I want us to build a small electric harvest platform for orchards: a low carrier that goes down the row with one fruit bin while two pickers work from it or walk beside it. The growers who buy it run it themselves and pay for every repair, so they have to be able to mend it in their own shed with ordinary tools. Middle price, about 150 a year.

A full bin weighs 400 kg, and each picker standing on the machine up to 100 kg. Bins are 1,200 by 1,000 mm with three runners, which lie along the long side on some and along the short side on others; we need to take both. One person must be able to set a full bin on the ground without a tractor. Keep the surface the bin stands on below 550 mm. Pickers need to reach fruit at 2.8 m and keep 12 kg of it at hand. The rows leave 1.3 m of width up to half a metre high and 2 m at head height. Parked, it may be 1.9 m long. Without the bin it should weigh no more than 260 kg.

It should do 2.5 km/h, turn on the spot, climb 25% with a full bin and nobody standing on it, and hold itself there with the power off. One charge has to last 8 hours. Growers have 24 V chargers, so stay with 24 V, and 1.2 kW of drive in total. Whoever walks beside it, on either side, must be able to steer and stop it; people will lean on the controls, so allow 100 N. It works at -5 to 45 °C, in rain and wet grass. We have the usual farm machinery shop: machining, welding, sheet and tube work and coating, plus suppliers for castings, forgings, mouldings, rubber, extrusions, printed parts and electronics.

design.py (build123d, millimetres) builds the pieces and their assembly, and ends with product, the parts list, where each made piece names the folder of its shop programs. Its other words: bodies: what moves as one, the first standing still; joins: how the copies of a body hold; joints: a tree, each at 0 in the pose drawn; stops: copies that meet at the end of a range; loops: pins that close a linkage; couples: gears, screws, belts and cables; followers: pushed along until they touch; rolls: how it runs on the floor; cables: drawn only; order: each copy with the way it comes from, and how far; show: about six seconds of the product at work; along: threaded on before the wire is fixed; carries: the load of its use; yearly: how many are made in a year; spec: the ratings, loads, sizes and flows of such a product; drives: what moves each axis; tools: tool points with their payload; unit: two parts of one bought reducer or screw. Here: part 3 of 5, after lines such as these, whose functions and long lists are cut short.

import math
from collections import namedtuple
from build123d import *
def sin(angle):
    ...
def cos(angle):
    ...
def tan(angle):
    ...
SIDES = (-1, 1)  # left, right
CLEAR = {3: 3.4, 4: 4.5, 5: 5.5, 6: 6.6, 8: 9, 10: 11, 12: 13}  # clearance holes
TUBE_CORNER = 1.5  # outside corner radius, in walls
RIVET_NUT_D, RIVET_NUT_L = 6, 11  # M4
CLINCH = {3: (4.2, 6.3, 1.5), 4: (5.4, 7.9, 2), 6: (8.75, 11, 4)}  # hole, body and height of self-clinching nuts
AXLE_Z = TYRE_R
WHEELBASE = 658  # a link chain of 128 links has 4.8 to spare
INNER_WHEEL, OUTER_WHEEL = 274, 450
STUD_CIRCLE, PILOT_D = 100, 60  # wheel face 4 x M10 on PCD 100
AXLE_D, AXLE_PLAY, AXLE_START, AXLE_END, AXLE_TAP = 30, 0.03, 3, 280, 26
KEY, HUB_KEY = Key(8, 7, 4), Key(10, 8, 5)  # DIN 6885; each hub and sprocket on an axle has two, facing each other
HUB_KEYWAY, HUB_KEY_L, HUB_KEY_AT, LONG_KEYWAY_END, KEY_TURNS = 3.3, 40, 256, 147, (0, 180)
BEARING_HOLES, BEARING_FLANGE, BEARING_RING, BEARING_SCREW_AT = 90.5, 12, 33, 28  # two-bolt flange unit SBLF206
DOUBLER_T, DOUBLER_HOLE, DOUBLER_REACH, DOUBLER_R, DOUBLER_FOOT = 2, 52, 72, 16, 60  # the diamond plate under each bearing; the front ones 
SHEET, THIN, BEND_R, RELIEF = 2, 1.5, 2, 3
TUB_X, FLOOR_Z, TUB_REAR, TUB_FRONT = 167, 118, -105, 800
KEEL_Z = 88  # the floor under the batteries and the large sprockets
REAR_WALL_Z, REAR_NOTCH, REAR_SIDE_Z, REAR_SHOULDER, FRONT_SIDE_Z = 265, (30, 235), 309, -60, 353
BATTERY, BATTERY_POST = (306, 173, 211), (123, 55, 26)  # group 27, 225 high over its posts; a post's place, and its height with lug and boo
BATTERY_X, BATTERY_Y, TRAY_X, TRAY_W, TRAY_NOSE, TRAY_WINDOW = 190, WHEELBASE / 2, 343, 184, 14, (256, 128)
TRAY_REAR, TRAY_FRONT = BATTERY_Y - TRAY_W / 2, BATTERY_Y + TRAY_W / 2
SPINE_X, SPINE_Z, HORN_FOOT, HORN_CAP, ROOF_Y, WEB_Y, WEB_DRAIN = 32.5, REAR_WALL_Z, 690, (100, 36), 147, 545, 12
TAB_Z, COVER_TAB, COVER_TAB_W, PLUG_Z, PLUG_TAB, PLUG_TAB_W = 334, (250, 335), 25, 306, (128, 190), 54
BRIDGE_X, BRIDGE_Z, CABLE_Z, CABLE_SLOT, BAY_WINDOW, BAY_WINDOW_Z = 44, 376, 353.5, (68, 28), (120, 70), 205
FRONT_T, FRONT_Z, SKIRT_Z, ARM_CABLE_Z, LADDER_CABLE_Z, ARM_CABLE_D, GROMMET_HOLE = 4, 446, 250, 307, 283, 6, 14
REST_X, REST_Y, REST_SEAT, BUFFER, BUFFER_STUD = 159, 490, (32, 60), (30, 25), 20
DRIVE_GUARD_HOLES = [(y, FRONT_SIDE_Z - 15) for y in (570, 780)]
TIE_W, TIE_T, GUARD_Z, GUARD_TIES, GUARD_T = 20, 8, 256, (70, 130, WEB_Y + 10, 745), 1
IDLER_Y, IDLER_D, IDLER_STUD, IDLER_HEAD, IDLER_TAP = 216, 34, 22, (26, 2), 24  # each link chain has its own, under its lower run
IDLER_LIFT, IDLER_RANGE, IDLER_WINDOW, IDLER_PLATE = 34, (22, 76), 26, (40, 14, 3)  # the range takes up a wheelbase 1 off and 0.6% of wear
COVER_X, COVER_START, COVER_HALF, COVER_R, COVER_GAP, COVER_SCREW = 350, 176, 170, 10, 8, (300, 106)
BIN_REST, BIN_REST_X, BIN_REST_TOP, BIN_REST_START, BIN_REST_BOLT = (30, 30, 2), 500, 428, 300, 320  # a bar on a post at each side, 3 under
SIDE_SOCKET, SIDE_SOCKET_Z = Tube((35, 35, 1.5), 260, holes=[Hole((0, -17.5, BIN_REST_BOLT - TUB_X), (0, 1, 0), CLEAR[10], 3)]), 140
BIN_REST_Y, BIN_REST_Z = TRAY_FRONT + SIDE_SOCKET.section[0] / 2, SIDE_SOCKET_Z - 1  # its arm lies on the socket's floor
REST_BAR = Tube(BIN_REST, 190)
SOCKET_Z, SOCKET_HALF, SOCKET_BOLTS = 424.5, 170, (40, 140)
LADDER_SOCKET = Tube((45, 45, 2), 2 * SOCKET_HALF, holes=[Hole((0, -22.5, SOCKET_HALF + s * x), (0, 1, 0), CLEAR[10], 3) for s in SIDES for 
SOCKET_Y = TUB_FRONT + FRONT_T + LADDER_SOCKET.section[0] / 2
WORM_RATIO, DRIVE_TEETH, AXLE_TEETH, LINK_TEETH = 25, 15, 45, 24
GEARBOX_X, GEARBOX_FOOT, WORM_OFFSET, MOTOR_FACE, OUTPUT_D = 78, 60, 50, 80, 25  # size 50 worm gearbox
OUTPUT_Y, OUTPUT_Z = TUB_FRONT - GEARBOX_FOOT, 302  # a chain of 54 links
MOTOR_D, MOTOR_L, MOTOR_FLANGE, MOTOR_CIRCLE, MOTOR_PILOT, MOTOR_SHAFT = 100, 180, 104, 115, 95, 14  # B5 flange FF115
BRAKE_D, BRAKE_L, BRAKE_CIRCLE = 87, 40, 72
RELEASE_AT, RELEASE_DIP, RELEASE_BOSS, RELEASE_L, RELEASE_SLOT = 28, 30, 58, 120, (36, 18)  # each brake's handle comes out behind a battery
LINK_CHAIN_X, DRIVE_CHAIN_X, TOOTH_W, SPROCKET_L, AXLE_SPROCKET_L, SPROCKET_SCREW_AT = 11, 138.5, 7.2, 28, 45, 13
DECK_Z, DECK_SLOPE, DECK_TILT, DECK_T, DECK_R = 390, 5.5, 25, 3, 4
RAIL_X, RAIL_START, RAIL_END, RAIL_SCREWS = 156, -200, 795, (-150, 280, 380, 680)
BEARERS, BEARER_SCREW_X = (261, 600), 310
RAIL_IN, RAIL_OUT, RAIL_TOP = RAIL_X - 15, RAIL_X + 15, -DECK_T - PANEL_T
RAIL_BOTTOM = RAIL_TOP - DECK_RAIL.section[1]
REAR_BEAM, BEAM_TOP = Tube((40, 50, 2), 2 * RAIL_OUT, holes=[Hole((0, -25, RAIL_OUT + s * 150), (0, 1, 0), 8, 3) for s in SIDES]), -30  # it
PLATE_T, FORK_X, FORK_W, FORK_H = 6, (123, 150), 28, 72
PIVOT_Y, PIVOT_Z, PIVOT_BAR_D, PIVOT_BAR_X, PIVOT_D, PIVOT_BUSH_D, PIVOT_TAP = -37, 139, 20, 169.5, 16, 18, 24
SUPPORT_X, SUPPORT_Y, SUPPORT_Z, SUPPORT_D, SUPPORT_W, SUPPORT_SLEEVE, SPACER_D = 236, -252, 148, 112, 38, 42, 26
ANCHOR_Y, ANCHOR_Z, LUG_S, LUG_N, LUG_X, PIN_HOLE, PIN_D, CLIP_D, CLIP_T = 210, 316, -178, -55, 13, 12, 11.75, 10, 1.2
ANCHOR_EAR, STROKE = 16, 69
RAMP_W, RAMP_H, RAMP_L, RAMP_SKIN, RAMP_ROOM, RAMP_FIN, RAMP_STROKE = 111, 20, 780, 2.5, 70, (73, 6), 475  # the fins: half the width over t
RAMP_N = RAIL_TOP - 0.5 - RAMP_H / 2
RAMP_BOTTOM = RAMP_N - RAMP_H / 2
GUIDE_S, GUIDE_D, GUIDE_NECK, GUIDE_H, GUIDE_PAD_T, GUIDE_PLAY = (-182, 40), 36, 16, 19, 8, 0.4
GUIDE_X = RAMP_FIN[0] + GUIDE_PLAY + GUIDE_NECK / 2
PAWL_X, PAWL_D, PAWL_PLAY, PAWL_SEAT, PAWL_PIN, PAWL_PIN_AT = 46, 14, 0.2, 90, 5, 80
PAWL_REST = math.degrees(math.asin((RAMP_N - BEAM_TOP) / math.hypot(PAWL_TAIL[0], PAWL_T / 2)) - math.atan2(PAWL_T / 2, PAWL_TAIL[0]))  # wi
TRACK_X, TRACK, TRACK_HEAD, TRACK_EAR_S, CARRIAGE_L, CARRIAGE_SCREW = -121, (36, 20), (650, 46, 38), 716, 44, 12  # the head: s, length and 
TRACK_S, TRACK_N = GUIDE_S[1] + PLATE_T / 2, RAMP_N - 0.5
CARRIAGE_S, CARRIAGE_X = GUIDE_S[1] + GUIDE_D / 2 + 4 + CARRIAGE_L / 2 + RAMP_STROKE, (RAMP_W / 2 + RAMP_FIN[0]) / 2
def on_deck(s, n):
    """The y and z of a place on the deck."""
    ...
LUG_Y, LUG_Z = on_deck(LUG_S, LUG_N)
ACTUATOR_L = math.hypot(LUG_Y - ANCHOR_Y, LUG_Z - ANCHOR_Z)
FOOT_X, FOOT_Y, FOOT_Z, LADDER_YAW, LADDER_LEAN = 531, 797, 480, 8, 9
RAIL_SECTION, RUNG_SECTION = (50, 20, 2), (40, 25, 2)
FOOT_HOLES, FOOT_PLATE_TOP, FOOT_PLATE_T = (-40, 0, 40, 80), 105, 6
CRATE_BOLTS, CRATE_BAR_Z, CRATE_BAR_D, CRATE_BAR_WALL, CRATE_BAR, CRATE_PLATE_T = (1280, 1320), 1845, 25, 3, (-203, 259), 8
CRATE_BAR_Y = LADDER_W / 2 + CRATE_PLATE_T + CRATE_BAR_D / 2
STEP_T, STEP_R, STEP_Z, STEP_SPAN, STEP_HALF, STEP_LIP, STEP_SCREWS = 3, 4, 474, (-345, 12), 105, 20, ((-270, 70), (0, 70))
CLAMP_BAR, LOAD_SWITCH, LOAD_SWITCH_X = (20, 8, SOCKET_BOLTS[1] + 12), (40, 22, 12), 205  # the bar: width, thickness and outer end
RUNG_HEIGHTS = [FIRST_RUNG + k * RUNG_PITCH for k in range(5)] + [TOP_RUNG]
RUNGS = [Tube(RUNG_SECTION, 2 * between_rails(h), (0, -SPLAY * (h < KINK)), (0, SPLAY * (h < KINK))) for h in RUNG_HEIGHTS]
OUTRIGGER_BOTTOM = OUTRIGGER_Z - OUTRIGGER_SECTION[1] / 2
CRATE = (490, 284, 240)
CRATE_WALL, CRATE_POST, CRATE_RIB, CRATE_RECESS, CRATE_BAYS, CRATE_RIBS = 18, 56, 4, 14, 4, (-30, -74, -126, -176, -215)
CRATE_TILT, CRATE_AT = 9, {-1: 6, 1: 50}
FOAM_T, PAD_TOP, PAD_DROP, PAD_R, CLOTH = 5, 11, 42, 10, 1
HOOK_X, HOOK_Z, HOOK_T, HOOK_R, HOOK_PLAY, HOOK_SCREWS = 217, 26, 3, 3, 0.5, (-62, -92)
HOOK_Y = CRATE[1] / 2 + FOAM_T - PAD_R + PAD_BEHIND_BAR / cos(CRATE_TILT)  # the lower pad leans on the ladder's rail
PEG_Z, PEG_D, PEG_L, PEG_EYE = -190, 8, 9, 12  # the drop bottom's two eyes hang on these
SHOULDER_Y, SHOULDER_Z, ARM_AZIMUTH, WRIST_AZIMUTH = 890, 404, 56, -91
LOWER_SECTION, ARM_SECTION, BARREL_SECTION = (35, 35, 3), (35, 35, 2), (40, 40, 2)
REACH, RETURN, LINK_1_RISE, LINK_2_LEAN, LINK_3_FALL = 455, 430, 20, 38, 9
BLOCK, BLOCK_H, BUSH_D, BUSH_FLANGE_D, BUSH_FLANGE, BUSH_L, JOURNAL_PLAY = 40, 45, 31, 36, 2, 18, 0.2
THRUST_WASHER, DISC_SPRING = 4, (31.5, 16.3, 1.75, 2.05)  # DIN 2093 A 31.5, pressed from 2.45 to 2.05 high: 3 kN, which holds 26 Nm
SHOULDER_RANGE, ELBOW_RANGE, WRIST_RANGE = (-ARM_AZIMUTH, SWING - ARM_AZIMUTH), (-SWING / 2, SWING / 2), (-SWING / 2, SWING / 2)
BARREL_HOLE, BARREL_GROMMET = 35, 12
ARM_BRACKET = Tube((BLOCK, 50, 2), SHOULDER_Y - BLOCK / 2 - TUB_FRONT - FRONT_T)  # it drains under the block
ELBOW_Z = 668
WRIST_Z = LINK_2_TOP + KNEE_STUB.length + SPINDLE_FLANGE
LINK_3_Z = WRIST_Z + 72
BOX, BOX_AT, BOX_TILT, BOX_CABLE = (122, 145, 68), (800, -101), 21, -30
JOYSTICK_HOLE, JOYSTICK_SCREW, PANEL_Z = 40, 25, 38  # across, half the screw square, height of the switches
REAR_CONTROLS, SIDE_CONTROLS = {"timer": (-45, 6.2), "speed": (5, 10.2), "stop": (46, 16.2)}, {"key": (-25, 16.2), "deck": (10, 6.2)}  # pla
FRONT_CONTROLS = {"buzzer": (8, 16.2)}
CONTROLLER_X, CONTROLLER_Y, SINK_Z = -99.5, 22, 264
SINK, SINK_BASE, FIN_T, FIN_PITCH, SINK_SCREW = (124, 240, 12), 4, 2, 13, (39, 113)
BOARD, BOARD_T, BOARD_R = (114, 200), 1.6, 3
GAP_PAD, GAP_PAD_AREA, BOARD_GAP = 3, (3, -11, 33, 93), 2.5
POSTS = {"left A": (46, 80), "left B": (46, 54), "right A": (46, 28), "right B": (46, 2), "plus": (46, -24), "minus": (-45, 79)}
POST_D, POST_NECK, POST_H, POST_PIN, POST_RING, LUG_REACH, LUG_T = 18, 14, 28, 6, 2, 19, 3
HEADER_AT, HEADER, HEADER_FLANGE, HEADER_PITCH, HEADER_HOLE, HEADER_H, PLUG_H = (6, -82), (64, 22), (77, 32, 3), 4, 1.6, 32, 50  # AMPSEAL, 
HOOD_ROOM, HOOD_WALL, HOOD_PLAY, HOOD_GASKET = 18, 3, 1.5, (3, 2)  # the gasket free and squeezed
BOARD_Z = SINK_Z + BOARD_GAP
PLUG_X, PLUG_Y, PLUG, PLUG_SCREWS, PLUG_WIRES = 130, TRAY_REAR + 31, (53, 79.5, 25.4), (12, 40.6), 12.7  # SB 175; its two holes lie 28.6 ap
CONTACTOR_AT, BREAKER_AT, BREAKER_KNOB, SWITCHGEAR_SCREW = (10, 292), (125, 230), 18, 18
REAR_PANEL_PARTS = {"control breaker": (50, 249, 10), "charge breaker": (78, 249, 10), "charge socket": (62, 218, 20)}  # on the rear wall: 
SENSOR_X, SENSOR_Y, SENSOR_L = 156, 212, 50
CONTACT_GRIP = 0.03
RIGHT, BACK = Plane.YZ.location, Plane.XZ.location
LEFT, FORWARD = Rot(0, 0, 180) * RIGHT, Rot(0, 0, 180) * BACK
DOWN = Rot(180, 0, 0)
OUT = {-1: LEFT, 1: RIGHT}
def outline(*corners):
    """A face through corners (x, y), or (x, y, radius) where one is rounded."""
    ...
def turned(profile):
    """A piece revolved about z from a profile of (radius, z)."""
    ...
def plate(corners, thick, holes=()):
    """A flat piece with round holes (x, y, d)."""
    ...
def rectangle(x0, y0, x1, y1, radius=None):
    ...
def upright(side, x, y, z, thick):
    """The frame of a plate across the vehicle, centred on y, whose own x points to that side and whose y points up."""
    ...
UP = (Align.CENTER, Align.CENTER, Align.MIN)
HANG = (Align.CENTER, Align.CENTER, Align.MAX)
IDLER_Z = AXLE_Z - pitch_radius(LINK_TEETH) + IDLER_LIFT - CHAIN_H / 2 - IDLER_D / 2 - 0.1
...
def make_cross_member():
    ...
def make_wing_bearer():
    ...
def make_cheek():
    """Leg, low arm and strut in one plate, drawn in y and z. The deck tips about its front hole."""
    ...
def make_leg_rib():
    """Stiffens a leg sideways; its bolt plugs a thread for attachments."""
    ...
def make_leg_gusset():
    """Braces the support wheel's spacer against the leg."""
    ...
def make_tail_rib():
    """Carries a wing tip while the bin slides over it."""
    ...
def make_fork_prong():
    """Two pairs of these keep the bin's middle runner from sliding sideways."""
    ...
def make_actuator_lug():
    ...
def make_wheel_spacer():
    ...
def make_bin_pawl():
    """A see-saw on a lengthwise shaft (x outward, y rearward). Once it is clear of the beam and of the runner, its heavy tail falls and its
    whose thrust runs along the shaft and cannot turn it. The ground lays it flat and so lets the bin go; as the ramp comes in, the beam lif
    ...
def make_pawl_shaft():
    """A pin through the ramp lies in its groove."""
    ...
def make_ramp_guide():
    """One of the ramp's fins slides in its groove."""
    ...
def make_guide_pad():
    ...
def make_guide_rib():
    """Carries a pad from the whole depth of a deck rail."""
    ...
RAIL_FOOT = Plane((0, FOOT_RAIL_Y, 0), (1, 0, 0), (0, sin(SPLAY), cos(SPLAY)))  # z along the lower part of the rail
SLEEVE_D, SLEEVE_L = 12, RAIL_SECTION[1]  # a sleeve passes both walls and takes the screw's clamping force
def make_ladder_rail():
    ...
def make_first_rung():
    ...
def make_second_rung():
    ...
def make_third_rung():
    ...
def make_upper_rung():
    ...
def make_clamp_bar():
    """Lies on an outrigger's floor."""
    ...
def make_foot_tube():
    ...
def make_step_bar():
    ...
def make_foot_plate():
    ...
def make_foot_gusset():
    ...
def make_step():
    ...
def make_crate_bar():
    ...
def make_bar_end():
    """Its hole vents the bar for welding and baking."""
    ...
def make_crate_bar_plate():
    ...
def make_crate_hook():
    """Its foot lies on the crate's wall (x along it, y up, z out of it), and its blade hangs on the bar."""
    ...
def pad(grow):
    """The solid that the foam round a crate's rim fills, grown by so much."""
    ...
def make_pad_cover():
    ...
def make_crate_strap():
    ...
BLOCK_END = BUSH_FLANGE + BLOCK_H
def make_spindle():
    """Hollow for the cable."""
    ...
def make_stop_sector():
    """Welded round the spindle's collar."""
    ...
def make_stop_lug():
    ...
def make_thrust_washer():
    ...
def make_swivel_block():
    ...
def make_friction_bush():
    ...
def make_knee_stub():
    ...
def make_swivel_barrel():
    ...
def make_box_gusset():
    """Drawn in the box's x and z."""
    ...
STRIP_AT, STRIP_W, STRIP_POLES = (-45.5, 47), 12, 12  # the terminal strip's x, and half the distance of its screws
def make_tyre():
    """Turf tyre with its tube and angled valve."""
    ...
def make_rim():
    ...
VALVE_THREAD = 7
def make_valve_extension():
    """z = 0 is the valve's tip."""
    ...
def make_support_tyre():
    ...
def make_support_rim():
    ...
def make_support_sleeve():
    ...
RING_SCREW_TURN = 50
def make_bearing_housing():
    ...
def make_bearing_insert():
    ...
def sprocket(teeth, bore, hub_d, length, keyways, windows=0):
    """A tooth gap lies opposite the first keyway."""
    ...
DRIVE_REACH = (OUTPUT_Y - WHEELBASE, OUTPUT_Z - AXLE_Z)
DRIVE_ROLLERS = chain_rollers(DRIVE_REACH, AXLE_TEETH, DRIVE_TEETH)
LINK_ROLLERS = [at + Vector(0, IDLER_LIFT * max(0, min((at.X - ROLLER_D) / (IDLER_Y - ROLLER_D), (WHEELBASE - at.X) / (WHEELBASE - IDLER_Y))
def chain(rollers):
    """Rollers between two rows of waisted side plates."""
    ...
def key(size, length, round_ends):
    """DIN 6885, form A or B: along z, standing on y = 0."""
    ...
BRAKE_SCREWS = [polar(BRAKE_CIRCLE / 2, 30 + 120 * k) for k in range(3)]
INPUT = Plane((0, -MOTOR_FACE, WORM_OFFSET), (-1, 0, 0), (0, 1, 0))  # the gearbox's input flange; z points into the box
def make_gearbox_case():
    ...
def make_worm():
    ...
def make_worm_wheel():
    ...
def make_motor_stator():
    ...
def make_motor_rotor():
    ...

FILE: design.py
def make_brake_magnet():
    with BuildPart() as magnet:
        add(turned([(31, 0), (BRAKE_D / 2, 0), (BRAKE_D / 2, -14), (BRAKE_D / 2 - 2, -14), (BRAKE_D / 2 - 2, -15), (BRAKE_D / 2, -15), (BRAKE_D / 2, -BRAKE_L, 2), (0, -BRAKE_L), (0, -25), (14, -25), (14, -8.1), (31, -8.1)]))
        with Locations(BRAKE_SCREWS):
            Cylinder(CLEAR[4] / 2, BRAKE_L, align=HANG, mode=Mode.SUBTRACT)
        with Locations(Pos(0, RELEASE_BOSS, -RELEASE_AT) * Rot(-90, 0, 0)):  # hand release
            Box(14, 14, RELEASE_BOSS - BRAKE_D / 2 + 2, align=HANG)
            Cylinder(4, 13, align=HANG, mode=Mode.SUBTRACT)
    return magnet.part


def make_release_handle():
    return turned([(0, -12), (4, -12), (4, RELEASE_L - 25), (7, RELEASE_L - 25), (10, RELEASE_L, 5), (0, RELEASE_L)])


def make_brake_disc():
    with BuildPart() as disc:
        add(turned([(MOTOR_SHAFT / 2, -1), (30, -1), (30, -8), (13, -8), (13, -22), (MOTOR_SHAFT / 2, -22)]))
        with Locations((0, MOTOR_SHAFT / 2)):
            Box(5, 4.6, 24, align=HANG, mode=Mode.SUBTRACT)
    return disc.part


ACTUATOR_MOTOR, NUT_AT, EYE_R = (57, 190), 215, 13  # its motor's x and far end; where the screw's nut rests


def make_actuator_case():
    with BuildPart() as case:
        with BuildSketch(Plane.XY.offset(22)):
            with Locations((ACTUATOR_MOTOR[0] / 2, 0)):
                SlotCenterToCenter(ACTUATOR_MOTOR[0], 56)
        extrude(amount=56)
        fillet(case.edges().group_by(Axis.Z)[0], 4)
        add(turned([(0, 70), (21, 70), (21, 322), (18, 322), (18, 335), (0, 335)]))
        with Locations((ACTUATOR_MOTOR[0], 0)):
            add(turned([(0, 70), (26, 70), (26, ACTUATOR_MOTOR[1], 6), (0, ACTUATOR_MOTOR[1])]))
        with BuildSketch(Plane.YZ):
            add(outline((-EYE_R, -EYE_R, EYE_R), (EYE_R, -EYE_R, EYE_R), (EYE_R, 24), (-EYE_R, 24)))
            Circle(PIN_HOLE / 2, mode=Mode.SUBTRACT)
        extrude(amount=LUG_X - 0.5, both=True)
        add(turned([(0, NUT_AT), (16.1, NUT_AT), (16.1, NUT_AT + 20 + STROKE), (12.55, NUT_AT + 20 + STROKE), (12.55, 336), (0, 336)]), mode=Mode.SUBTRACT)
    return case.part


def make_actuator_rod():
    with BuildPart() as rod:
        add(turned([(0, NUT_AT), (16, NUT_AT), (16, NUT_AT + 20), (12.5, NUT_AT + 20), (12.5, ACTUATOR_L - 9), (0, ACTUATOR_L - 9)]))
        with Locations(Pos(0, 0, ACTUATOR_L) * RIGHT):
            Cylinder(EYE_R, 2 * LUG_X - 1)
            Cylinder(PIN_HOLE / 2, 2 * LUG_X, mode=Mode.SUBTRACT)
    return rod.part


CARRIAGE_H, CARRIAGE_REACH = 10, 4  # its height, and how far it reaches past the track's middle
CARRIAGE_N = RAMP_BOTTOM + RAMP_FIN[1]


def make_ramp_drive():
    """Track with lead screw, worm head and motor, drawn where it lies under the deck."""
    w, h = TRACK
    start, long, high = TRACK_HEAD
    top = TRACK_N + h / 2
    with BuildPart() as drive:
        with Locations((TRACK_X, TRACK_S, top)):
            Box(w, start - TRACK_S, h, align=(Align.CENTER, Align.MIN, Align.MAX))
        with Locations((TRACK_X - w / 2, start, top)):
            Box(w + 8, long, high, align=(Align.MIN, Align.MIN, Align.MAX))
        with Locations(Pos(TRACK_X + w / 2, start + long / 2, top - 21) * RIGHT):
            add(turned([(0, 0), (20, 0), (20, 115, 4), (0, 115)]))
        with Locations((-GUIDE_X, 0, BEAM_TOP)):
            add(plate(rectangle(-GUIDE_D / 2, start + long - 8, GUIDE_D / 2, TRACK_EAR_S + 12, 4), 5, [(0, TRACK_EAR_S, CLEAR[8])]))
        with Locations((TRACK_X - CARRIAGE_REACH - 0.1, CARRIAGE_S + CARRIAGE_L / 2, CARRIAGE_N - 0.1)):
            Box(w, RAMP_STROKE + CARRIAGE_L, CARRIAGE_H + 0.2, align=(Align.MIN, Align.MAX, Align.MIN), mode=Mode.SUBTRACT)
        with Locations(Pos(TRACK_X, TRACK_S, TRACK_N) * FORWARD):
            Cylinder(4, 13, align=UP, mode=Mode.SUBTRACT)
    return drive.part


def make_ramp_carriage():
    return plate(rectangle(TRACK_X - CARRIAGE_REACH, -CARRIAGE_L / 2, -RAMP_W / 2 - 1, CARRIAGE_L / 2), CARRIAGE_H, [(-CARRIAGE_X, s * CARRIAGE_SCREW, 6) for s in SIDES])


def make_battery():
    """Its two M8 posts, with their lugs and boots, stand at the ends of one long side; each end of the lid has a grip."""
    x, y, high = BATTERY_POST
    with BuildPart() as battery:
        with BuildSketch():
            RectangleRounded(BATTERY[0] - 3, BATTERY[1] - 3, 6)
        extrude(amount=BATTERY[2] - 24)
        with BuildSketch(Plane.XY.offset(BATTERY[2] - 24)):
            RectangleRounded(BATTERY[0], BATTERY[1], 7)
        extrude(amount=24)
        with Locations([(s * x, y, BATTERY[2]) for s in SIDES]):
            Cylinder(12, high, align=UP)
        with Locations([(s * (BATTERY[0] / 2 - 18), -10, BATTERY[2]) for s in SIDES]):
            Box(20, 85, 22, align=HANG, mode=Mode.SUBTRACT)
    return battery.part


def make_crate():
    length, width, high = CRATE
    bay = (length - 2 * CRATE_POST + CRATE_RIB) / CRATE_BAYS
    with BuildPart() as crate:
        with BuildSketch():
            RectangleRounded(length, width, 16)
            RectangleRounded(length - 2 * CRATE_WALL, width - 2 * CRATE_WALL, 14, mode=Mode.SUBTRACT)
        extrude(amount=-high)
        for s in SIDES:
            for top, bottom in zip(CRATE_RIBS, CRATE_RIBS[1:]):
                with Locations((0, s * width / 2, (top + bottom) / 2)), GridLocations(bay, 0, CRATE_BAYS, 1):
                    Box(bay - CRATE_RIB, 2 * CRATE_RECESS, top - bottom - CRATE_RIB, mode=Mode.SUBTRACT)
                with Locations((s * length / 2, 0, (top + bottom) / 2)):
                    Box(CRATE_RECESS, width - 2 * CRATE_POST, top - bottom - CRATE_RIB, mode=Mode.SUBTRACT)
        with BuildSketch(Plane.YZ):  # hand holes
            with Locations((0, -PAD_DROP - 14)):
                RectangleRounded(90, 26, 8)
        extrude(amount=length, both=True, mode=Mode.SUBTRACT)
        with BuildSketch(Plane.XZ.offset(-width / 2)):
            with Locations([(s * HOOK_X, z) for s in SIDES for z in HOOK_SCREWS]):
                Circle(2.5)
        extrude(amount=15, mode=Mode.SUBTRACT)
        with BuildSketch(Plane.XZ.offset(width / 2)):
            with Locations([(s * HOOK_X, HOOK_SCREWS[0] + 4) for s in SIDES]):
                Circle(4)
        extrude(amount=-12, mode=Mode.SUBTRACT)
        with BuildSketch(Plane.XZ.offset(width / 2)):
            with Locations([(s * HOOK_X, PEG_Z) for s in SIDES]):
                Circle(2.5)
        extrude(amount=-15, mode=Mode.SUBTRACT)
    return crate.part


def make_foam_edging():
    with BuildPart() as foam:
        add(pad(0))
        with BuildSketch():
            RectangleRounded(CRATE[0], CRATE[1], 16)
            RectangleRounded(CRATE[0] - 2 * CRATE_WALL, CRATE[1] - 2 * CRATE_WALL, 14, mode=Mode.SUBTRACT)
        extrude(amount=-PAD_DROP, mode=Mode.SUBTRACT)
    return foam.part


def tube_plug(section, rib=0.2):
    """Its rib stands that much proud of the tube's bore, and gives way."""
    w, h, wall = section
    with BuildPart() as plug:
        with BuildSketch():
            RectangleRounded(w, h, TUBE_CORNER * wall)
        extrude(amount=3)
        chamfer(plug.edges().group_by(Axis.Z)[-1], 1)
        with BuildSketch():
            RectangleRounded(w - 2 * wall, h - 2 * wall, (TUBE_CORNER - 1) * wall)
            RectangleRounded(w - 2 * wall - 3, h - 2 * wall - 3, 1, mode=Mode.SUBTRACT)
        extrude(amount=-8)
        with BuildSketch(Plane.XY.offset(-6.5)):
            RectangleRounded(w - 2 * (wall - rib), h - 2 * (wall - rib), (TUBE_CORNER - 1) * wall + rib)
            RectangleRounded(w - 2 * wall - 3, h - 2 * wall - 3, 1, mode=Mode.SUBTRACT)
        extrude(amount=2)
    return plug.part


def round_plug(d, wall, rib):
    """Its rib stands that much proud of the tube's bore, and gives way."""
    r = d / 2 - wall
    return turned([(0, 0), (r - 1.5, 0), (r - 1.5, -8), (r - 0.5, -8), (r + rib, -6), (r + rib, -5), (r, -5), (r, 0), (d / 2 - 0.2, 0), (d / 2 - 0.2, 3, 2), (0, 3)])


def make_deck_buffer():
    """As the deck's rail presses it, aslant."""
    with BuildPart() as buffer:
        Cylinder(BUFFER[0] / 2, BUFFER[1], align=UP)
        Cylinder(4, BUFFER_STUD, align=HANG)
        y, z = on_deck(REST_Y, RAIL_BOTTOM + 0.4)
        split(bisect_by=Plane((0, y - REST_Y, z - FRONT_SIDE_Z - TIE_T), z_dir=(0, -sin(DECK_SLOPE), cos(DECK_SLOPE))), keep=Keep.BOTTOM)
    return buffer.part


def grommet(length, hole, thick, wall, lip):
    """For a hole or slot in a sheet that lies from z = 0 to thick."""
    with BuildPart() as piece:
        for z, high, grow in ((-1.5, 1.5, lip), (0, thick, 0), (thick, 1.5, 5)):
            with BuildSketch(Plane.XY.offset(z)):
                add(outline(*rectangle(-(length + grow) / 2, -(hole + grow) / 2, (length + grow) / 2, (hole + grow) / 2, (hole + grow) / 2)))
                add(outline(*rectangle(wall - length / 2, wall - hole / 2, length / 2 - wall, hole / 2 - wall, hole / 2 - wall)), mode=Mode.SUBTRACT)
            extrude(amount=high)
    return piece.part


def cable_bushing(thick):
    return grommet(GROMMET_HOLE, GROMMET_HOLE, thick, (GROMMET_HOLE - ARM_CABLE_D - 0.1) / 2, 2)


JOYSTICK_BALL, JOYSTICK_LEAN = -6, 15


def make_joystick_body():
    """z = 0 is the top of the panel."""
    with BuildPart() as body:
        with BuildSketch():
            RectangleRounded(62, 62, 7)
            with GridLocations(2 * JOYSTICK_SCREW, 2 * JOYSTICK_SCREW, 2, 2):
                Circle(CLEAR[3] / 2, mode=Mode.SUBTRACT)
        extrude(amount=2.5)
        Cylinder(JOYSTICK_HOLE / 2 - 0.5, 32, align=HANG)
        with Locations((0, 0, JOYSTICK_BALL)):
            Sphere(9.05, mode=Mode.SUBTRACT)
        add(turned([(0, JOYSTICK_BALL), (3 / cos(JOYSTICK_LEAN), JOYSTICK_BALL), (3 / cos(JOYSTICK_LEAN) + 10 * tan(JOYSTICK_LEAN), JOYSTICK_BALL + 10), (0, JOYSTICK_BALL + 10)]), mode=Mode.SUBTRACT)
    return body.part


def make_joystick_lever():
    with BuildPart() as lever:
        add(turned([(0, JOYSTICK_BALL), (3, JOYSTICK_BALL), (3, 5), (23, 10.5, 1.5), (23, 17, 3), (19, 20), (19, 26, 3), (14, 29), (13, 35, 3), (7, 39), (6, 48), (9, 66, 6), (0, 66)]))
        with Locations((0, 0, JOYSTICK_BALL)):
            Sphere(9)
    return lever.part


def panel_body(thread, d, deep):
    """The part of a panel control that sits behind the wall (z = 0 is the wall's outside)."""
    return turned([(0, 7), (thread / 2, 7), (thread / 2, -SHEET), (d / 2, -SHEET), (d / 2, -deep), (0, -deep)])


def panel_head(thread, *skin):
    return turned([(0, 7.5), (thread / 2, 7.5), (thread / 2, 0), *skin, (0, skin[-1][1])])


def make_buzzer_bezel():
    """The sound leaves by five holes in front of the buzzer's sealed diaphragm."""
    with BuildPart() as bezel:
        add(panel_head(16, (10.5, 0), (10.5, 9, 1.5)))
        with Locations((0, 0, 9)), PolarLocations(4.5, 5):
            Cylinder(1.5, 2, align=HANG, mode=Mode.SUBTRACT)
    return bezel.part


def small_switch(*lever):
    """A switch with an M6 x 0.75 bush; lever: its outline above the bush."""
    with BuildPart() as switch:
        add(turned([(0, lever[0][1]), *lever, (lever[-1][0], 6), (3, 6), (3, -SHEET), (0, -SHEET)]))
        with Locations((0, 0, -SHEET)):
            Box(13, 8, 16, align=HANG)
    return switch.part


def make_timer_key():
    return small_switch((2.2, 10, 0.8))


def make_deck_toggle():
    return small_switch((1.6, 15, 1.2), (1.3, 7))


def make_terminal_strip():
    with BuildPart() as strip:
        Box(STRIP_W, 2 * STRIP_AT[1] + 10, 12, align=UP)
        with Locations((0, 0, 12)), GridLocations(0, 7, 1, STRIP_POLES):
            Cylinder(2, 3, align=HANG, mode=Mode.SUBTRACT)
        with GridLocations(0, 2 * STRIP_AT[1], 1, 2):
            Cylinder(CLEAR[3] / 2, 12, align=UP, mode=Mode.SUBTRACT)
    return strip.part


POST_SHOULDER = HOOD_ROOM - 0.8 * POST_RING  # the hood squeezes its O-ring by a fifth


def make_terminal_post():
    return turned([(0, -BOARD_T - 1), (POST_PIN / 2, -BOARD_T - 1), (POST_PIN / 2, 0), (POST_D / 2, 0), (POST_D / 2, POST_SHOULDER), (POST_NECK / 2, POST_SHOULDER), (POST_NECK / 2, POST_H - 0.5),
                   (POST_NECK / 2 - 0.5, POST_H), (4, POST_H), (4, POST_H - 16), (0, POST_H - 16)])


LUG_BARREL = (14, 16)  # diameter and length


def cable_lug(barrel):
    """A ring lug along +x; barrel: where its sleeved barrel starts."""
    with BuildPart() as lug:
        with BuildSketch():
            add(outline((-7.5, -7.8, 6.5), (LUG_REACH, -5), (LUG_REACH, 5), (-7.5, 7.8, 6.5)))
            Circle(4.2, mode=Mode.SUBTRACT)
        extrude(amount=LUG_T)
        with Locations(barrel):
            Cylinder(LUG_BARREL[0] / 2, LUG_BARREL[1], align=UP)
    return lug.part


ANGLED_BARREL, STRAIGHT_BARREL = Pos(LUG_REACH, 0), Pos(LUG_REACH - 6, 0, LUG_BARREL[0] / 2 - 0.5) * RIGHT


def make_terminal_boot():
    """z = 0 is the top of the post, whose neck it grips."""
    with BuildPart() as boot:
        add(turned([(POST_NECK / 2 - 0.4, -3), (10, -3), (10, 14, 4), (0, 14), (0, 12), (8.3, 12), (8.3, -0.5), (POST_NECK / 2 - 0.4, -0.5)]))
        with Locations((0, 0, -0.5)):  # the lug leaves freely by this window
            Box(12, 16, LUG_T + 1.5, align=(Align.MIN, Align.CENTER, Align.MIN), mode=Mode.SUBTRACT)
    return boot.part


HEADER_MOUTH = (HEADER[0] - 4, HEADER[1] - 4, 12)


def make_control_socket():
    """Its flange carries a seal, which the hood presses."""
    with BuildPart() as socket:
        with BuildSketch():
            RectangleRounded(*HEADER, 4)
        extrude(amount=HEADER_H)
        with BuildSketch(Plane.XY.offset(HOOD_ROOM)):
            RectangleRounded(*HEADER_FLANGE[:2], 6)
        extrude(amount=-HEADER_FLANGE[2])
        with Locations((0, 0, HEADER_H)):
            Box(*HEADER_MOUTH, align=HANG, mode=Mode.SUBTRACT)
    return socket.part


def make_control_plug():
    with BuildPart() as plug:
        with BuildSketch(Plane.XY.offset(HEADER_H)):
            RectangleRounded(HEADER[0] + 4, HEADER[1] + 4, 5)
        extrude(amount=PLUG_H - HEADER_H)
        with Locations((0, 0, HEADER_H)):
            Box(HEADER_MOUTH[0], HEADER_MOUTH[1] + CONTACT_GRIP, HEADER_MOUTH[2], align=HANG)
        with Locations((0, -HEADER[1] / 2 - 3, HEADER_H + 3)):  # its latch
            Box(14, 4, 20)
    return plug.part


PLUG_NOSE = (47, 24.5, 18)


def make_battery_socket():
    with BuildPart() as socket:
        Box(*PLUG, align=(Align.CENTER, Align.MIN, Align.MIN))
        fillet(socket.edges().filter_by(Axis.Y), 2)
        with Locations((0, PLUG[1], PLUG[2] / 2)):
            Box(*PLUG_NOSE, align=(Align.CENTER, Align.MAX, Align.CENTER), mode=Mode.SUBTRACT)
        with Locations([(0, at) for at in PLUG_SCREWS]):
            Cylinder(CLEAR[6] / 2, PLUG[2], align=UP, mode=Mode.SUBTRACT)
    return socket.part


def make_battery_plug():
    with BuildPart() as plug:
        with Locations((0, PLUG[1], PLUG[2] / 2)):
            Box(PLUG[0], PLUG[1] - PLUG_NOSE[1], PLUG[2], align=(Align.CENTER, Align.MIN, Align.CENTER))
            fillet(plug.edges().filter_by(Axis.Y), 2)
            Box(*PLUG_NOSE[:2], PLUG_NOSE[2] + CONTACT_GRIP, align=(Align.CENTER, Align.MAX, Align.CENTER))
    return plug.part


CONTACTOR, BREAKER, STUD_L = (70, 52, 60), (58, 58, 34), 8  # along the wall, up, out from it
CONTACTOR_STUDS = [((25, -CONTACTOR[1] / 2, 25), (0, -1, 0)), ((15, -16, CONTACTOR[2]), (0, 0, 1))]  # in and out: place, direction
BREAKER_STUDS = [((s * 15, -8, BREAKER[2]), (0, 0, 1)) for s in (1, -1)]


def switchgear(size, studs):
    """Stands on the chassis wall at z = 0; its two studs are drawn with their boots."""
    with BuildPart() as unit:
        Box(*size, align=UP)
        fillet(unit.edges().filter_by(Axis.Z), 5)
        for at, way in studs:
            with BuildSketch(Plane(at, z_dir=way)):
                Circle(9)
            extrude(amount=STUD_L)
        with GridLocations(2 * SWITCHGEAR_SCREW, 0, 2, 1):
            Cylinder(2.5, 11, align=UP, mode=Mode.SUBTRACT)
    return unit.part


def make_contactor():
    return switchgear(CONTACTOR, CONTACTOR_STUDS)


def make_main_breaker():
    """Its knob, outside the wall, switches it off and resets it."""
    with BuildPart() as breaker:
        add(switchgear(BREAKER, BREAKER_STUDS))
        Cylinder(BREAKER_KNOB / 2, 6, align=HANG)
        Box(5, BREAKER_KNOB - 2, 16, align=HANG)
    return breaker.part


def make_load_switch():
    return plate(rectangle(-LOAD_SWITCH[0] / 2, -LOAD_SWITCH[1] / 2, LOAD_SWITCH[0] / 2, LOAD_SWITCH[1] / 2, 3), LOAD_SWITCH[2])


# ======== Standard parts
HEX = {3: 5.5, 6: 10, 8: 13, 10: 16, 12: 18, 16: 24}
ALLEN = {3: 2.5, 4: 3, 5: 4, 6: 5, 8: 6, 10: 8, 12: 8}


def hexagon(flats, high):
    with BuildPart() as piece:
        with BuildSketch():
            RegularPolygon(flats / 2, 6, major_radius=False)
        extrude(amount=high)
    return piece.part

def socket_screw(d, length, head, key_size):
    """head: its outline from the shank outward and up."""
    top = head[-1][1]
    with BuildPart() as screw:
        add(turned([(0, -length), (d / 2 - 0.5, -length), (d / 2, 0.5 - length), *head, (0, top)]))
        with Locations((0, 0, top - 0.45 * d)):
            add(hexagon(key_size, d), mode=Mode.SUBTRACT)
    return screw.part


def cap_screw(d, length):
    r = {3: 2.75, 4: 3.5, 5: 4.25, 6: 5, 8: 6.5, 10: 8}[d]
    return socket_screw(d, length, [(d / 2, 0), (r, 0), (r, 0.9 * d), (r - 0.1 * d, d)], ALLEN[d])


def button_screw(d, length):
    r = {4: 3.8, 5: 4.75, 6: 5.25, 8: 7}[d]
    return socket_screw(d, length, [(d / 2, 0), (r, 0), (r, 0.1 * d), (0.75 * r, 0.4 * d), (0.4 * d, 0.55 * d)], 0.62 * d)


def countersunk_screw(d, length):
    return socket_screw(d, length, [(d / 2, -0.62 * d), (1.12 * d, 0)], 0.62 * d)


def set_screw(d, length):
    return socket_screw(d, length, [(d / 2, 0)], d / 2)


def hex_bolt(d, length):
    with BuildPart() as bolt:
        add(hexagon(HEX[d], {6: 4, 8: 5.3, 10: 6.4, 12: 7.5}[d]))
        add(turned([(0, -length), (d / 2 - 0.6, -length), (d / 2, 0.6 - length), (d / 2, 0), (0, 0)]))
    return bolt.part


def nut(d, high, collar=0, flats=None):
    with BuildPart() as piece:
        add(hexagon(flats or HEX[d], high))
        if collar:
            add(turned([(0, high), (0.47 * HEX[d], high), (0.4 * HEX[d], high + collar), (0, high + collar)]))
        Cylinder(d / 2, high + collar, align=UP, mode=Mode.SUBTRACT)
    return piece.part


def lock_nut(d):
    return nut(d, *{8: (6.8, 2.4), 12: (10.8, 3.6)}[d])


def clinch_nut(d):
    hole, body, high = CLINCH[d]
    return turned([(d / 2, -0.9), (hole / 2, -0.9), (hole / 2, 0), (body / 2, 0), (body / 2, high), (d / 2, high)])


def make_knurled_nut():
    return turned([(3, 0), (6, 0), (6, 7.8), (12, 7.8), (12, 13.8), (3, 13.8)])


def o_ring(bore, cord):
    with BuildPart() as ring:
        Torus((bore + cord) / 2, cord / 2)
    return ring.part


def make_rivet_nut():
    return turned(rectangle(2, -RIVET_NUT_L, RIVET_NUT_D / 2, 0))


def make_e_clip():
    with BuildPart() as clip:
        add(washer(CLIP_D, 20.4, CLIP_T))
        with Locations((10, 0)):
            Box(20, 8.3, 4, mode=Mode.SUBTRACT)
    return clip.part


def disc_spring():
    d, bore, thick, high = DISC_SPRING
    return turned([(d / 2, 0), (d / 2, thick), (bore / 2, high), (bore / 2, high - thick)])


# ======== Where things stand
DECK = Pos(0, 0, DECK_Z) * Rot(DECK_SLOPE, 0, 0)
AXLE_PLACES = [(s, y) for s in SIDES for y in (0, WHEELBASE)]  # rear left, front left, rear right, front right
AXLES = [Pos(0, y, AXLE_Z) * OUT[s] for s, y in AXLE_PLACES]
WHEELS = [axle * Pos(0, 0, x) * Rot(0, 0, HUB_CLOCK + turn) for x, turn in ((INNER_WHEEL, 180), (OUTER_WHEEL, 0)) for axle in AXLES]
DOUBLERS = [axle * Pos(0, 0, x) for x in (SPINE_X + THIN, TUB_X) for axle in AXLES]
BEARINGS = [at * Pos(0, 0, DOUBLER_T) * Rot(0, 0, turn) for at, turn in zip(DOUBLERS, 4 * [-90] + 4 * [0])]
BEARING_SCREWS = [bearing * Pos(s * BEARING_HOLES / 2, 0) for bearing in BEARINGS for s in SIDES]
INSERTS = [bearing * Rot(0, 0, RING_SCREW_TURN) for bearing in BEARINGS]
GEARBOXES = [Pos(s * GEARBOX_X, OUTPUT_Y, OUTPUT_Z) for s in SIDES]
MOTORS = [box * INPUT.location for box in GEARBOXES]
FIRST_ROLLER = max(DRIVE_ROLLERS, key=lambda at: at.Y) - Vector(*DRIVE_REACH)
DRIVE_CLOCK = (math.degrees(math.atan2(FIRST_ROLLER.Y, FIRST_ROLLER.X)) - 270) % (360 / DRIVE_TEETH)  # brings a tooth gap under a roller
OUTPUTS = [box * OUT[s] * Rot(0, 0, s * DRIVE_CLOCK) for s, box in zip(SIDES, GEARBOXES)]
SPROCKETS = [*(axle * Pos(0, 0, LINK_CHAIN_X) for axle in AXLES), *(axle * Pos(0, 0, DRIVE_CHAIN_X) * Rot(0, 180, 0) for axle in AXLES[1::2]), *(shaft * Pos(0, 0, DRIVE_CHAIN_X - GEARBOX_X) for shaft in OUTPUTS)]
SHORT_KEYS = [*((at * Rot(0, 0, turn), AXLE_D) for at in SPROCKETS[:4] for turn in KEY_TURNS), *((at, OUTPUT_D) for at in SPROCKETS[6:])]  # frame and shaft
LONG_KEYS = [(at * Rot(0, 0, turn), AXLE_D) for at in SPROCKETS[4:6] for turn in KEY_TURNS]
BRAKES = [motor * Pos(0, 0, -MOTOR_L) * Rot(0, 0, s * (90 + RELEASE_DIP)) for s, motor in zip(SIDES, MOTORS)]
RELEASES = [brake * Pos(0, RELEASE_BOSS, -RELEASE_AT) * Rot(-90, 0, 0) for brake in BRAKES]
ACTUATOR = Plane((0, ANCHOR_Y, ANCHOR_Z), (1, 0, 0), (0, LUG_Y - ANCHOR_Y, LUG_Z - ANCHOR_Z)).location
PIVOTS = [Pos(0, PIVOT_Y, PIVOT_Z) * OUT[s] for s in SIDES]
SUPPORTS = [Pos(0, SUPPORT_Y, SUPPORT_Z) * OUT[s] for s in SIDES]
RAMP = DECK * Pos(0, RAIL_START, RAMP_N) * FORWARD
PAWLS = [DECK * Pos(s * PAWL_X, RAIL_START, RAMP_N) * Rot(0, s * PAWL_REST, 0) * (DOWN if s > 0 else Rot(0, 0, 180)) for s in SIDES]
GUIDE_PLACES = [*((s, at) for s in SIDES for at in GUIDE_S), (-1, TRACK_EAR_S)]  # the last carries the head of the ramp's drive
GUIDES = [DECK * Pos(s * GUIDE_X, at, BEAM_TOP) for s, at in GUIDE_PLACES]
BAYS = [Pos(0, BATTERY_Y, 0) * Rot(0, 0, 90 - 90 * s) for s in SIDES]
FEET = [Pos(s * FOOT_X, FOOT_Y, 0) * Rot(0, 0, 90 - 90 * s + s * LADDER_YAW) for s in SIDES]  # x outward
LADDERS = [foot * Pos(0, 0, FOOT_Z) * Rot(0, LADDER_LEAN, 0) for foot in FEET]
RAILS = [ladder * Rot(0, 0, turn) for ladder in LADDERS for turn in (0, 180)]
REAR_RAILS = [RAILS[0], RAILS[3]]
RAIL_FEET = [rail * RAIL_FOOT.location for rail in RAILS]
FOOT_PLATES = [foot * (Pos(0, -RAIL_SECTION[1] / 2 - FOOT_PLATE_T * (k % 2)) * (FORWARD if k % 2 else BACK)) for k, foot in enumerate(RAIL_FEET)]
CRATE_BARS = [foot * Pos(0, -s * CRATE_BAR_Y, CRATE_BAR_Z) for s, foot in zip(SIDES, FEET)]
CRATES = [bar * Pos(CRATE_AT[s], 0) * Rot(0, 0, 90 - 90 * s) * Rot(CRATE_TILT, 0, 0) * Pos(0, -HOOK_Y, -HOOK_Z) for s, bar in zip(SIDES, CRATE_BARS)]
PADS = [crate * end for crate in CRATES for end in (Pos(0, 0, 0), Pos(0, 0, -CRATE[2]) * DOWN)]
HOOKS = [crate * Pos(s * HOOK_X, CRATE[1] / 2) * FORWARD for crate in CRATES for s in SIDES]
PEGS = [crate * Pos(s * HOOK_X, -CRATE[1] / 2, PEG_Z) * BACK for crate in CRATES for s in SIDES]
PAD_OUT, PAD_BOTTOM = FOAM_T + CLOTH, -CRATE[2] - PAD_TOP - CLOTH
ARM = Pos(0, SHOULDER_Y) * Rot(0, 0, ARM_AZIMUTH)
WRIST = ARM * Pos(REACH - RETURN, 0) * Rot(0, 0, WRIST_AZIMUTH - ARM_AZIMUTH)
UPPER_LINK = WRIST * Pos(BLOCK / 2, 0, LINK_3_Z) * Rot(0, 90 + LINK_3_FALL, 0)
BOX_PLACE = WRIST * Pos(BOX_AT[0], 0, LINK_3_Z + BOX_AT[1]) * Rot(0, BOX_TILT, 0)
SWIVELS = [Pos(0, SHOULDER_Y, SHOULDER_Z) * DOWN, ARM * Pos(REACH, 0, ELBOW_Z) * Rot(0, 0, 180) * DOWN, WRIST * Pos(0, 0, WRIST_Z)]  # z from the flange into the block
SPINDLES = [swivel * Rot(0, 0, sum(swing) / 2) for swivel, swing in zip(SWIVELS, (SHOULDER_RANGE, ELBOW_RANGE, WRIST_RANGE))]
SPRINGS_AT = BLOCK_END + BUSH_FLANGE + THRUST_WASHER
SPRING_STACK = [Pos(0, 0, SPRINGS_AT + (k + k % 2) * DISC_SPRING[3]) * Rot(180 * (k % 2), 0, 0) for k in range(3)]
CONTROLS = {**{name: BOX_PLACE * Pos(s * BOX[0] / 2, at, PANEL_Z) * OUT[s] for s, controls in zip(SIDES, (FRONT_CONTROLS, REAR_CONTROLS)) for name, (at, _) in controls.items()},
            **{name: BOX_PLACE * Pos(at, BOX[1] / 2, PANEL_Z) * FORWARD for name, (at, _) in SIDE_CONTROLS.items()}, **{name: Pos(x, TUB_REAR, z) * BACK for name, (x, z, _) in REAR_PANEL_PARTS.items()}}
JOYSTICK = BOX_PLACE * Pos(0, 0, BOX[2])
JOYSTICK_SCREWS = [JOYSTICK * Pos(i * JOYSTICK_SCREW, j * JOYSTICK_SCREW) for i in SIDES for j in SIDES]
CONTROLLER = Pos(CONTROLLER_X, CONTROLLER_Y, SINK_Z)
BOARD_TOP = Pos(CONTROLLER_X, CONTROLLER_Y, BOARD_Z + BOARD_T)
LUGS = [BOARD_TOP * Pos(x, y, POST_H) * Rot(0, 0, 180 if x > 0 else 65) for x, y in POSTS.values()]
BATTERY_PLUGS = [Pos(s * PLUG_X, PLUG_Y, PLUG_Z) * Rot(0, 0, -90 * s) for s in SIDES]
COVER_STUDS = [bay * Pos(COVER_SCREW[0], s * COVER_SCREW[1], TAB_Z) for bay in BAYS for s in SIDES]
CONTACTOR_PLACE, BREAKER_PLACE = Pos(TUB_X - SHEET, *CONTACTOR_AT) * LEFT, Pos(BREAKER_AT[0], TUB_REAR + SHEET, BREAKER_AT[1]) * FORWARD
SENSOR_TOP = on_deck(SENSOR_Y, RAIL_BOTTOM)[1] - 2
IDLERS = [Pos(s * SPINE_X, IDLER_Y, IDLER_Z) * OUT[s] for s in SIDES]
CLAMP_BOLTS = [Pos(s * x, SOCKET_Y, OUTRIGGER_BOTTOM - LADDER_SOCKET.section[2]) * DOWN for s in SIDES for x in SOCKET_BOLTS]
REST_BOLTS = [Pos(s * BIN_REST_BOLT, BIN_REST_Y, SIDE_SOCKET_Z - SIDE_SOCKET.section[1] / 2) * DOWN for s in SIDES]
REST_BARS = [Pos(s * (BIN_REST_X - REST_BAR.length / 2), BIN_REST_Y, BIN_REST_TOP - BIN_REST[1] / 2) * OUT[s] for s in SIDES]
STEP_NUTS = [at * Pos(x, s * y, STEP_Z) for at in FEET for x, y in STEP_SCREWS for s in SIDES]
DECK_NUTS = [*(DECK * Pos(x, at, RAIL_TOP) for x, at in RAIL_SCREW_PLACES), *(DECK * Pos(s * BEARER_SCREW_X, at, -DECK_T) for s in SIDES for at in BEARERS)]
ON_TOP = Rot(-90, 0, 0)  # z along the frame's y

if __name__ == "__main__":
    spine, spine_tie, web, doubler, anchor_lug, side_socket = make_spine_plate(), make_spine_tie(), make_tub_web(), make_bearing_doubler(), make_anchor_lug(), make_side_socket()
    rear_web, front_doubler = make_rear_web(), make_front_doubler()
    buffer_seat, buffer, bay_tie, pivot_bar, rivet_nut, wave_washer = make_buffer_seat(), make_deck_buffer(), make_bay_tie(), make_pivot_bar(), make_rivet_nut(), washer(6.4, 12, 0.5)
    idler, idler_stud, idler_plate, washer_10, release = make_idler_roller(), make_idler_stud(), make_idler_plate(), washer(10.5, 20, 2), make_release_handle()
    weld_nut, clinch_3, clinch_6, cover_stud, knurled_nut = nut(10, 8, flats=17), clinch_nut(3), clinch_nut(6), turned([(0, 0), (3, 0), (3, 15.4), (2.4, 16), (0, 16)]), make_knurled_nut()
    housing, insert, m10x25, m6x5, m6x8 = make_bearing_housing(), make_bearing_insert(), cap_screw(10, 25), set_screw(6, 5), set_screw(6, 8)
    axle, hub, hub_washer, hub_key, sprocket_key, long_key = make_axle(), make_hub(), make_hub_washer(), key(HUB_KEY, HUB_KEY_L, True), key(KEY, SPROCKET_L, False), key(KEY, AXLE_SPROCKET_L, False)
    link_sprocket, drive_sprocket = sprocket(LINK_TEETH, AXLE_D, 50, SPROCKET_L, KEY_TURNS), sprocket(DRIVE_TEETH, OUTPUT_D, 45, SPROCKET_L, [0])
    axle_sprocket, link_chain, drive_chain = sprocket(AXLE_TEETH, AXLE_D, 50, AXLE_SPROCKET_L, KEY_TURNS, 6), chain(LINK_ROLLERS), chain(DRIVE_ROLLERS)
    tyre, rim, twin_spacer, extension = make_tyre(), make_rim(), make_twin_spacer(), make_valve_extension()
    valve_cap = turned([(0, 0), (4, 0), (4, -VALVE_THREAD), (5, -VALVE_THREAD), (5, 4, 2), (0, 4)])
    bolt_8x10, bolt_10x20, bolt_10x25, bolt_10x200, bolt_12x100 = hex_bolt(8, 10), hex_bolt(10, 20), hex_bolt(10, 25), hex_bolt(10, 200), hex_bolt(12, 100)
    case, worm, worm_wheel, stator, rotor, magnet, disc = make_gearbox_case(), make_worm(), make_worm_wheel(), make_motor_stator(), make_motor_rotor(), make_brake_magnet(), make_brake_disc()
    m4x50, m8x16, m8x20, m8x40, m3x30, m3x16, m3x10 = (cap_screw(*size) for size in ((4, 50), (8, 16), (8, 20), (8, 40), (3, 30), (3, 16), (3, 10)))
    m6x20, m6x30, washer_8, lock_8, lock_12 = cap_screw(6, 20), cap_screw(6, 30), washer(8.4, 16, 1.6), lock_nut(8), lock_nut(12)
    button_6x10, button_5x10, button_5x16, button_5x20, button_4x8, button_4x12 = (button_screw(*size) for size in ((6, 10), (5, 10), (5, 16), (5, 20), (4, 8), (4, 12)))
    button_8x25, button_8x30, shoe_screw, carriage_screw = button_screw(8, 25), button_screw(8, 30), countersunk_screw(5, 10), countersunk_screw(6, 16)
    guide, guide_pad, guide_rib, pawl, pawl_shaft, pawl_pin = make_ramp_guide(), make_guide_pad(), make_guide_rib(), make_bin_pawl(), make_pawl_shaft(), turned(bush_profile(0, PAWL_PIN, 18, 0.3))
    battery, battery_cover, battery_pad, battery_socket, battery_plug = make_battery(), make_battery_cover(), make_battery_pad(), make_battery_socket(), make_battery_plug()
    deck_rail, member, bearer, cheek, rib, prong, lug = make_deck_rail(), make_cross_member(), make_wing_bearer(), make_cheek(), make_leg_rib(), make_fork_prong(), make_actuator_lug()
    pivot_bush = turned([(PIVOT_D / 2 + 0.03, 0), (12, 0), (12, 1), (PIVOT_BUSH_D / 2, 1), (PIVOT_BUSH_D / 2, 9), (PIVOT_D / 2 + 0.03, 9)])
    pivot_screw = socket_screw(12, 28, [(6, -10), (PIVOT_D / 2, -10), (PIVOT_D / 2, 0), (12, 0), (12, 10), (11, 11)], 8)
    spacer, support_tyre, support_rim, support_sleeve, e_clip, deck_screw = make_wheel_spacer(), make_support_tyre(), make_support_rim(), make_support_sleeve(), make_e_clip(), countersunk_screw(4, 16)
    rail, rungs, rail_plug = make_ladder_rail(), [make_first_rung(), make_second_rung(), make_third_rung(), make_upper_rung()], tube_plug(RAIL_SECTION)
    sleeve, bar_end, hub_cap = washer(8.4, SLEEVE_D, SLEEVE_L), make_bar_end(), round_plug(PILOT_D + 5, 2.5, 0.23)
    foot_tube, step_bar, foot_plate, foot_gusset, step = make_foot_tube(), make_step_bar(), make_foot_plate(), make_foot_gusset(), make_step()
    clamp_bar, load_switch, peg = make_clamp_bar(), make_load_switch(), washer(5.3, PEG_D, PEG_L)
    rest_arm, rest_post, rest_bar, rest_plug = make_rest_arm(), make_rest_post(), make_rest_bar(), tube_plug(BIN_REST)
    arm_grommet = grommet(BARREL_GROMMET, BARREL_GROMMET, BARREL_SECTION[2], 1.5, 2)
    leg_gusset, tail_rib, sector, stop_lug, thrust_washer = make_leg_gusset(), make_tail_rib(), make_stop_sector(), make_stop_lug(), make_thrust_washer()
    crate_bar, bar_plate, crate, foam, pad_cover, hook, strap = make_crate_bar(), make_crate_bar_plate(), make_crate(), make_foam_edging(), make_pad_cover(), make_crate_hook(), make_crate_strap()
    spindle, block, bush, knee_stub, barrel, arm_plug, gusset = make_spindle(), make_swivel_block(), make_friction_bush(), make_knee_stub(), make_swivel_barrel(), tube_plug(BARREL_SECTION), make_box_gusset()
    spring, nut_16, nut_3, nut_8, switch_nut = disc_spring(), nut(16, 8), nut(3, 2.4), nut(8, 4), nut(6, 3.2)
    post, post_ring, angled_lug, lug_washer, boot = make_terminal_post(), o_ring(POST_NECK, POST_RING), cable_lug(ANGLED_BARREL), washer(8.4, 16, 0.5), make_terminal_boot()
    board_spacer, hood_washer, slot_grommet, front_grommet = washer(3.2, 6, BOARD_GAP), washer(3.2, 7, 0.5), grommet(*CABLE_SLOT, THIN, 2, 5), cable_bushing(FRONT_T)
    breaker_boot, small_breaker = panel_head(10, (8, 0), (8, 4), (5, 6), (5, 15, 3)), panel_body(10, 20, 30)
    rung_at = lambda ladder, k: ladder * Pos(0, -RUNGS[k].length / 2, RUNG_HEIGHTS[k]) * FORWARD

    assembly = Compound(children=[
        Pos(0, 0, 0) * make_rear_tub(),  # Rear tub-1
        Pos(0, 0, 0) * make_front_tub(),  # Front tub-1
        *[Pos(x, 0, 0) * RIGHT * spine for x in (-SPINE_X - THIN, SPINE_X)],  # Spine plate
        Pos(0, TRAY_REAR + THIN, 0) * BACK * make_rear_bulkhead(),  # Rear bulkhead-1
        Pos(0, TRAY_FRONT - THIN, 0) * FORWARD * make_front_bulkhead(),  # Front bulkhead-1
        Pos(0, BATTERY_Y, KEEL_Z - THIN) * make_battery_tray(),  # Battery tray-1
        Pos(0, TUB_FRONT, 0) * FORWARD * make_front_plate(),  # Front plate-1
        Pos(0, TUB_FRONT, 0) * FORWARD * make_front_skirt(),  # Front skirt-1
        *[Pos(0, y, GUARD_Z - TIE_T) * spine_tie for y in GUARD_TIES],  # Spine tie
        *[Pos(-BAY_X, CONTROLLER_Y + s * SINK_SCREW[1], SINK_Z - SINK[2] - TIE_T) * bay_tie for s in SIDES],  # Bay tie
        Pos(-SENSOR_X, SENSOR_Y, REAR_SIDE_Z) * make_sensor_bracket(),  # Sensor bracket-1
        *[at * Pos(0, IDLER_SLOT_Z - IDLER_Z, THIN) * idler_plate for at in IDLERS],  # Idler plate
        Pos(0, 0, SPINE_Z - THIN) * make_tunnel_roof(),  # Tunnel roof-1
        Pos(0, TUB_FRONT, FRONT_Z - FRONT_T) * make_horn_cap(),  # Horn cap-1
        *[upright(s, 0, WEB_Y - THIN / 2, 0, THIN) * web for s in SIDES],  # Tub web
        *[upright(s, 0, ROOF_Y + THIN / 2, 0, THIN) * rear_web for s in SIDES],  # Rear web
        *[at * doubler for at in DOUBLERS[::2]],  # Bearing doubler
        *[at * front_doubler for at in DOUBLERS[1::2]],  # Front doubler
        Pos(0, TRAY_REAR, 0) * BACK * make_anchor_seat(),  # Anchor seat-1
        *[Pos(x, ANCHOR_Y, ANCHOR_Z) * RIGHT * anchor_lug for x in (-LUG_X - PLATE_T, LUG_X)],  # Anchor lug
        Pos(-SOCKET_HALF, SOCKET_Y, SOCKET_Z) * RIGHT * make_ladder_socket(),  # Ladder socket-1
        *[Pos(s * TUB_X, TRAY_FRONT + SIDE_SOCKET.section[0] / 2, SIDE_SOCKET_Z) * OUT[s] * side_socket for s in SIDES],  # Side socket
        Pos(0, TUB_FRONT + FRONT_T, SHOULDER_Z - BUSH_FLANGE - ARM_BRACKET.section[1] / 2) * FORWARD * make_arm_bracket(),  # Arm bracket-1
        *[at * Pos(0, 0, SPINE_X) * pivot_bar for at in PIVOTS],  # Pivot bar
        *[at * Pos(0, 0, -DOUBLER_T - wall) * DOWN * weld_nut for at, wall in zip(BEARING_SCREWS, 8 * [THIN] + 8 * [SHEET])],  # Weld nut
        *[Pos(s * REST_X, REST_Y, FRONT_SIDE_Z) * buffer_seat for s in SIDES],  # Buffer seat
        *[at * Pos(0, 0, -THIN) * cover_stud for at in COVER_STUDS],  # Cover stud
        *[Pos(s * (TUB_X - SHEET), y, z) * OUT[-s] * clinch_6 for s in SIDES for y, z in DRIVE_GUARD_HOLES],  # Clinch nut
        *[at * Pos(0, y, -THIN) * DOWN * clinch_6 for at in BATTERY_PLUGS for y in PLUG_SCREWS],  # Socket nut
        *[Pos(s * REST_X, REST_Y, FRONT_SIDE_Z + TIE_T) * buffer for s in SIDES],  # Deck buffer

        *[at * housing for at in BEARINGS],  # Bearing housing
        *[at * insert for at in INSERTS],  # Bearing insert
        *[at * Pos(0, 0, BEARING_FLANGE) * m10x25 for at in BEARING_SCREWS],  # Bearing screw
        *[at * Pos(0, SEAT_R + 5, BEARING_SCREW_AT) * ON_TOP * m6x5 for at in INSERTS],  # Bearing set screw
        *[at * axle for at in AXLES],  # Axle
        *[at * link_sprocket for at in SPROCKETS[:4]],  # Link sprocket
        *[at * axle_sprocket for at in SPROCKETS[4:6]],  # Axle sprocket
        *[at * drive_sprocket for at in SPROCKETS[6:]],  # Drive sprocket
        *[at * Pos(0, d / 2 - KEY.depth, (SPROCKET_L - TOOTH_W) / 2) * sprocket_key for at, d in SHORT_KEYS],  # Sprocket key
        *[at * Pos(0, d / 2 - KEY.depth, (AXLE_SPROCKET_L - TOOTH_W) / 2) * long_key for at, d in LONG_KEYS],  # Long key
        *[at * Pos(0, d / 2 - KEY.depth + KEY.h + 8, SPROCKET_SCREW_AT) * ON_TOP * m6x8 for at, d in SHORT_KEYS + LONG_KEYS],  # Sprocket set screw
        *[Pos(s * LINK_CHAIN_X, 0, AXLE_Z) * RIGHT * link_chain for s in SIDES],  # Link chain
        *[Pos(s * DRIVE_CHAIN_X, WHEELBASE, AXLE_Z) * RIGHT * drive_chain for s in SIDES],  # Drive chain
        *[at * Pos(0, 0, -0.15) * DOWN * idler for at in IDLERS],  # Idler roller
        *[at * DOWN * idler_stud for at in IDLERS],  # Idler stud
        *[at * Pos(0, 0, THIN + IDLER_PLATE[2]) * washer_10 for at in IDLERS],  # Idler washer
        *[at * Pos(0, 0, THIN + IDLER_PLATE[2] + 2) * bolt_10x25 for at in IDLERS],  # Idler bolt, thread lock
        Pos(0, 0, GUARD_Z) * make_rear_chain_guard(),  # Rear chain guard-1
        Pos(0, 0, GUARD_Z) * make_front_chain_guard(),  # Front chain guard-1
        *[Pos(0, y, GUARD_Z + GUARD_T) * button_6x10 for y in GUARD_TIES],  # Guard screw, thread lock
        Pos(-TUB_X, 0, FRONT_SIDE_Z) * LEFT * make_left_drive_guard(),  # Left drive guard-1
        Pos(TUB_X, 0, FRONT_SIDE_Z) * RIGHT * make_right_drive_guard(),  # Right drive guard-1
        *[Pos(s * (TUB_X + GUARD_T), y, z) * OUT[s] * button_6x10 for s in SIDES for y, z in DRIVE_GUARD_HOLES],  # Drive guard screw, thread lock
        *[at * case for at in GEARBOXES],  # Gearbox case
        *[at * worm for at in MOTORS],  # Worm
        *[at * worm_wheel for at in OUTPUTS],  # Worm wheel
        *[at * stator for at in MOTORS],  # Motor stator
        *[at * rotor for at in MOTORS],  # Motor rotor
        *[at * magnet for at in BRAKES],  # Brake magnet
        *[at * release for at in RELEASES],  # Release handle
        *[at * Pos(0, 0, -MOTOR_L) * disc for at in MOTORS],  # Brake disc
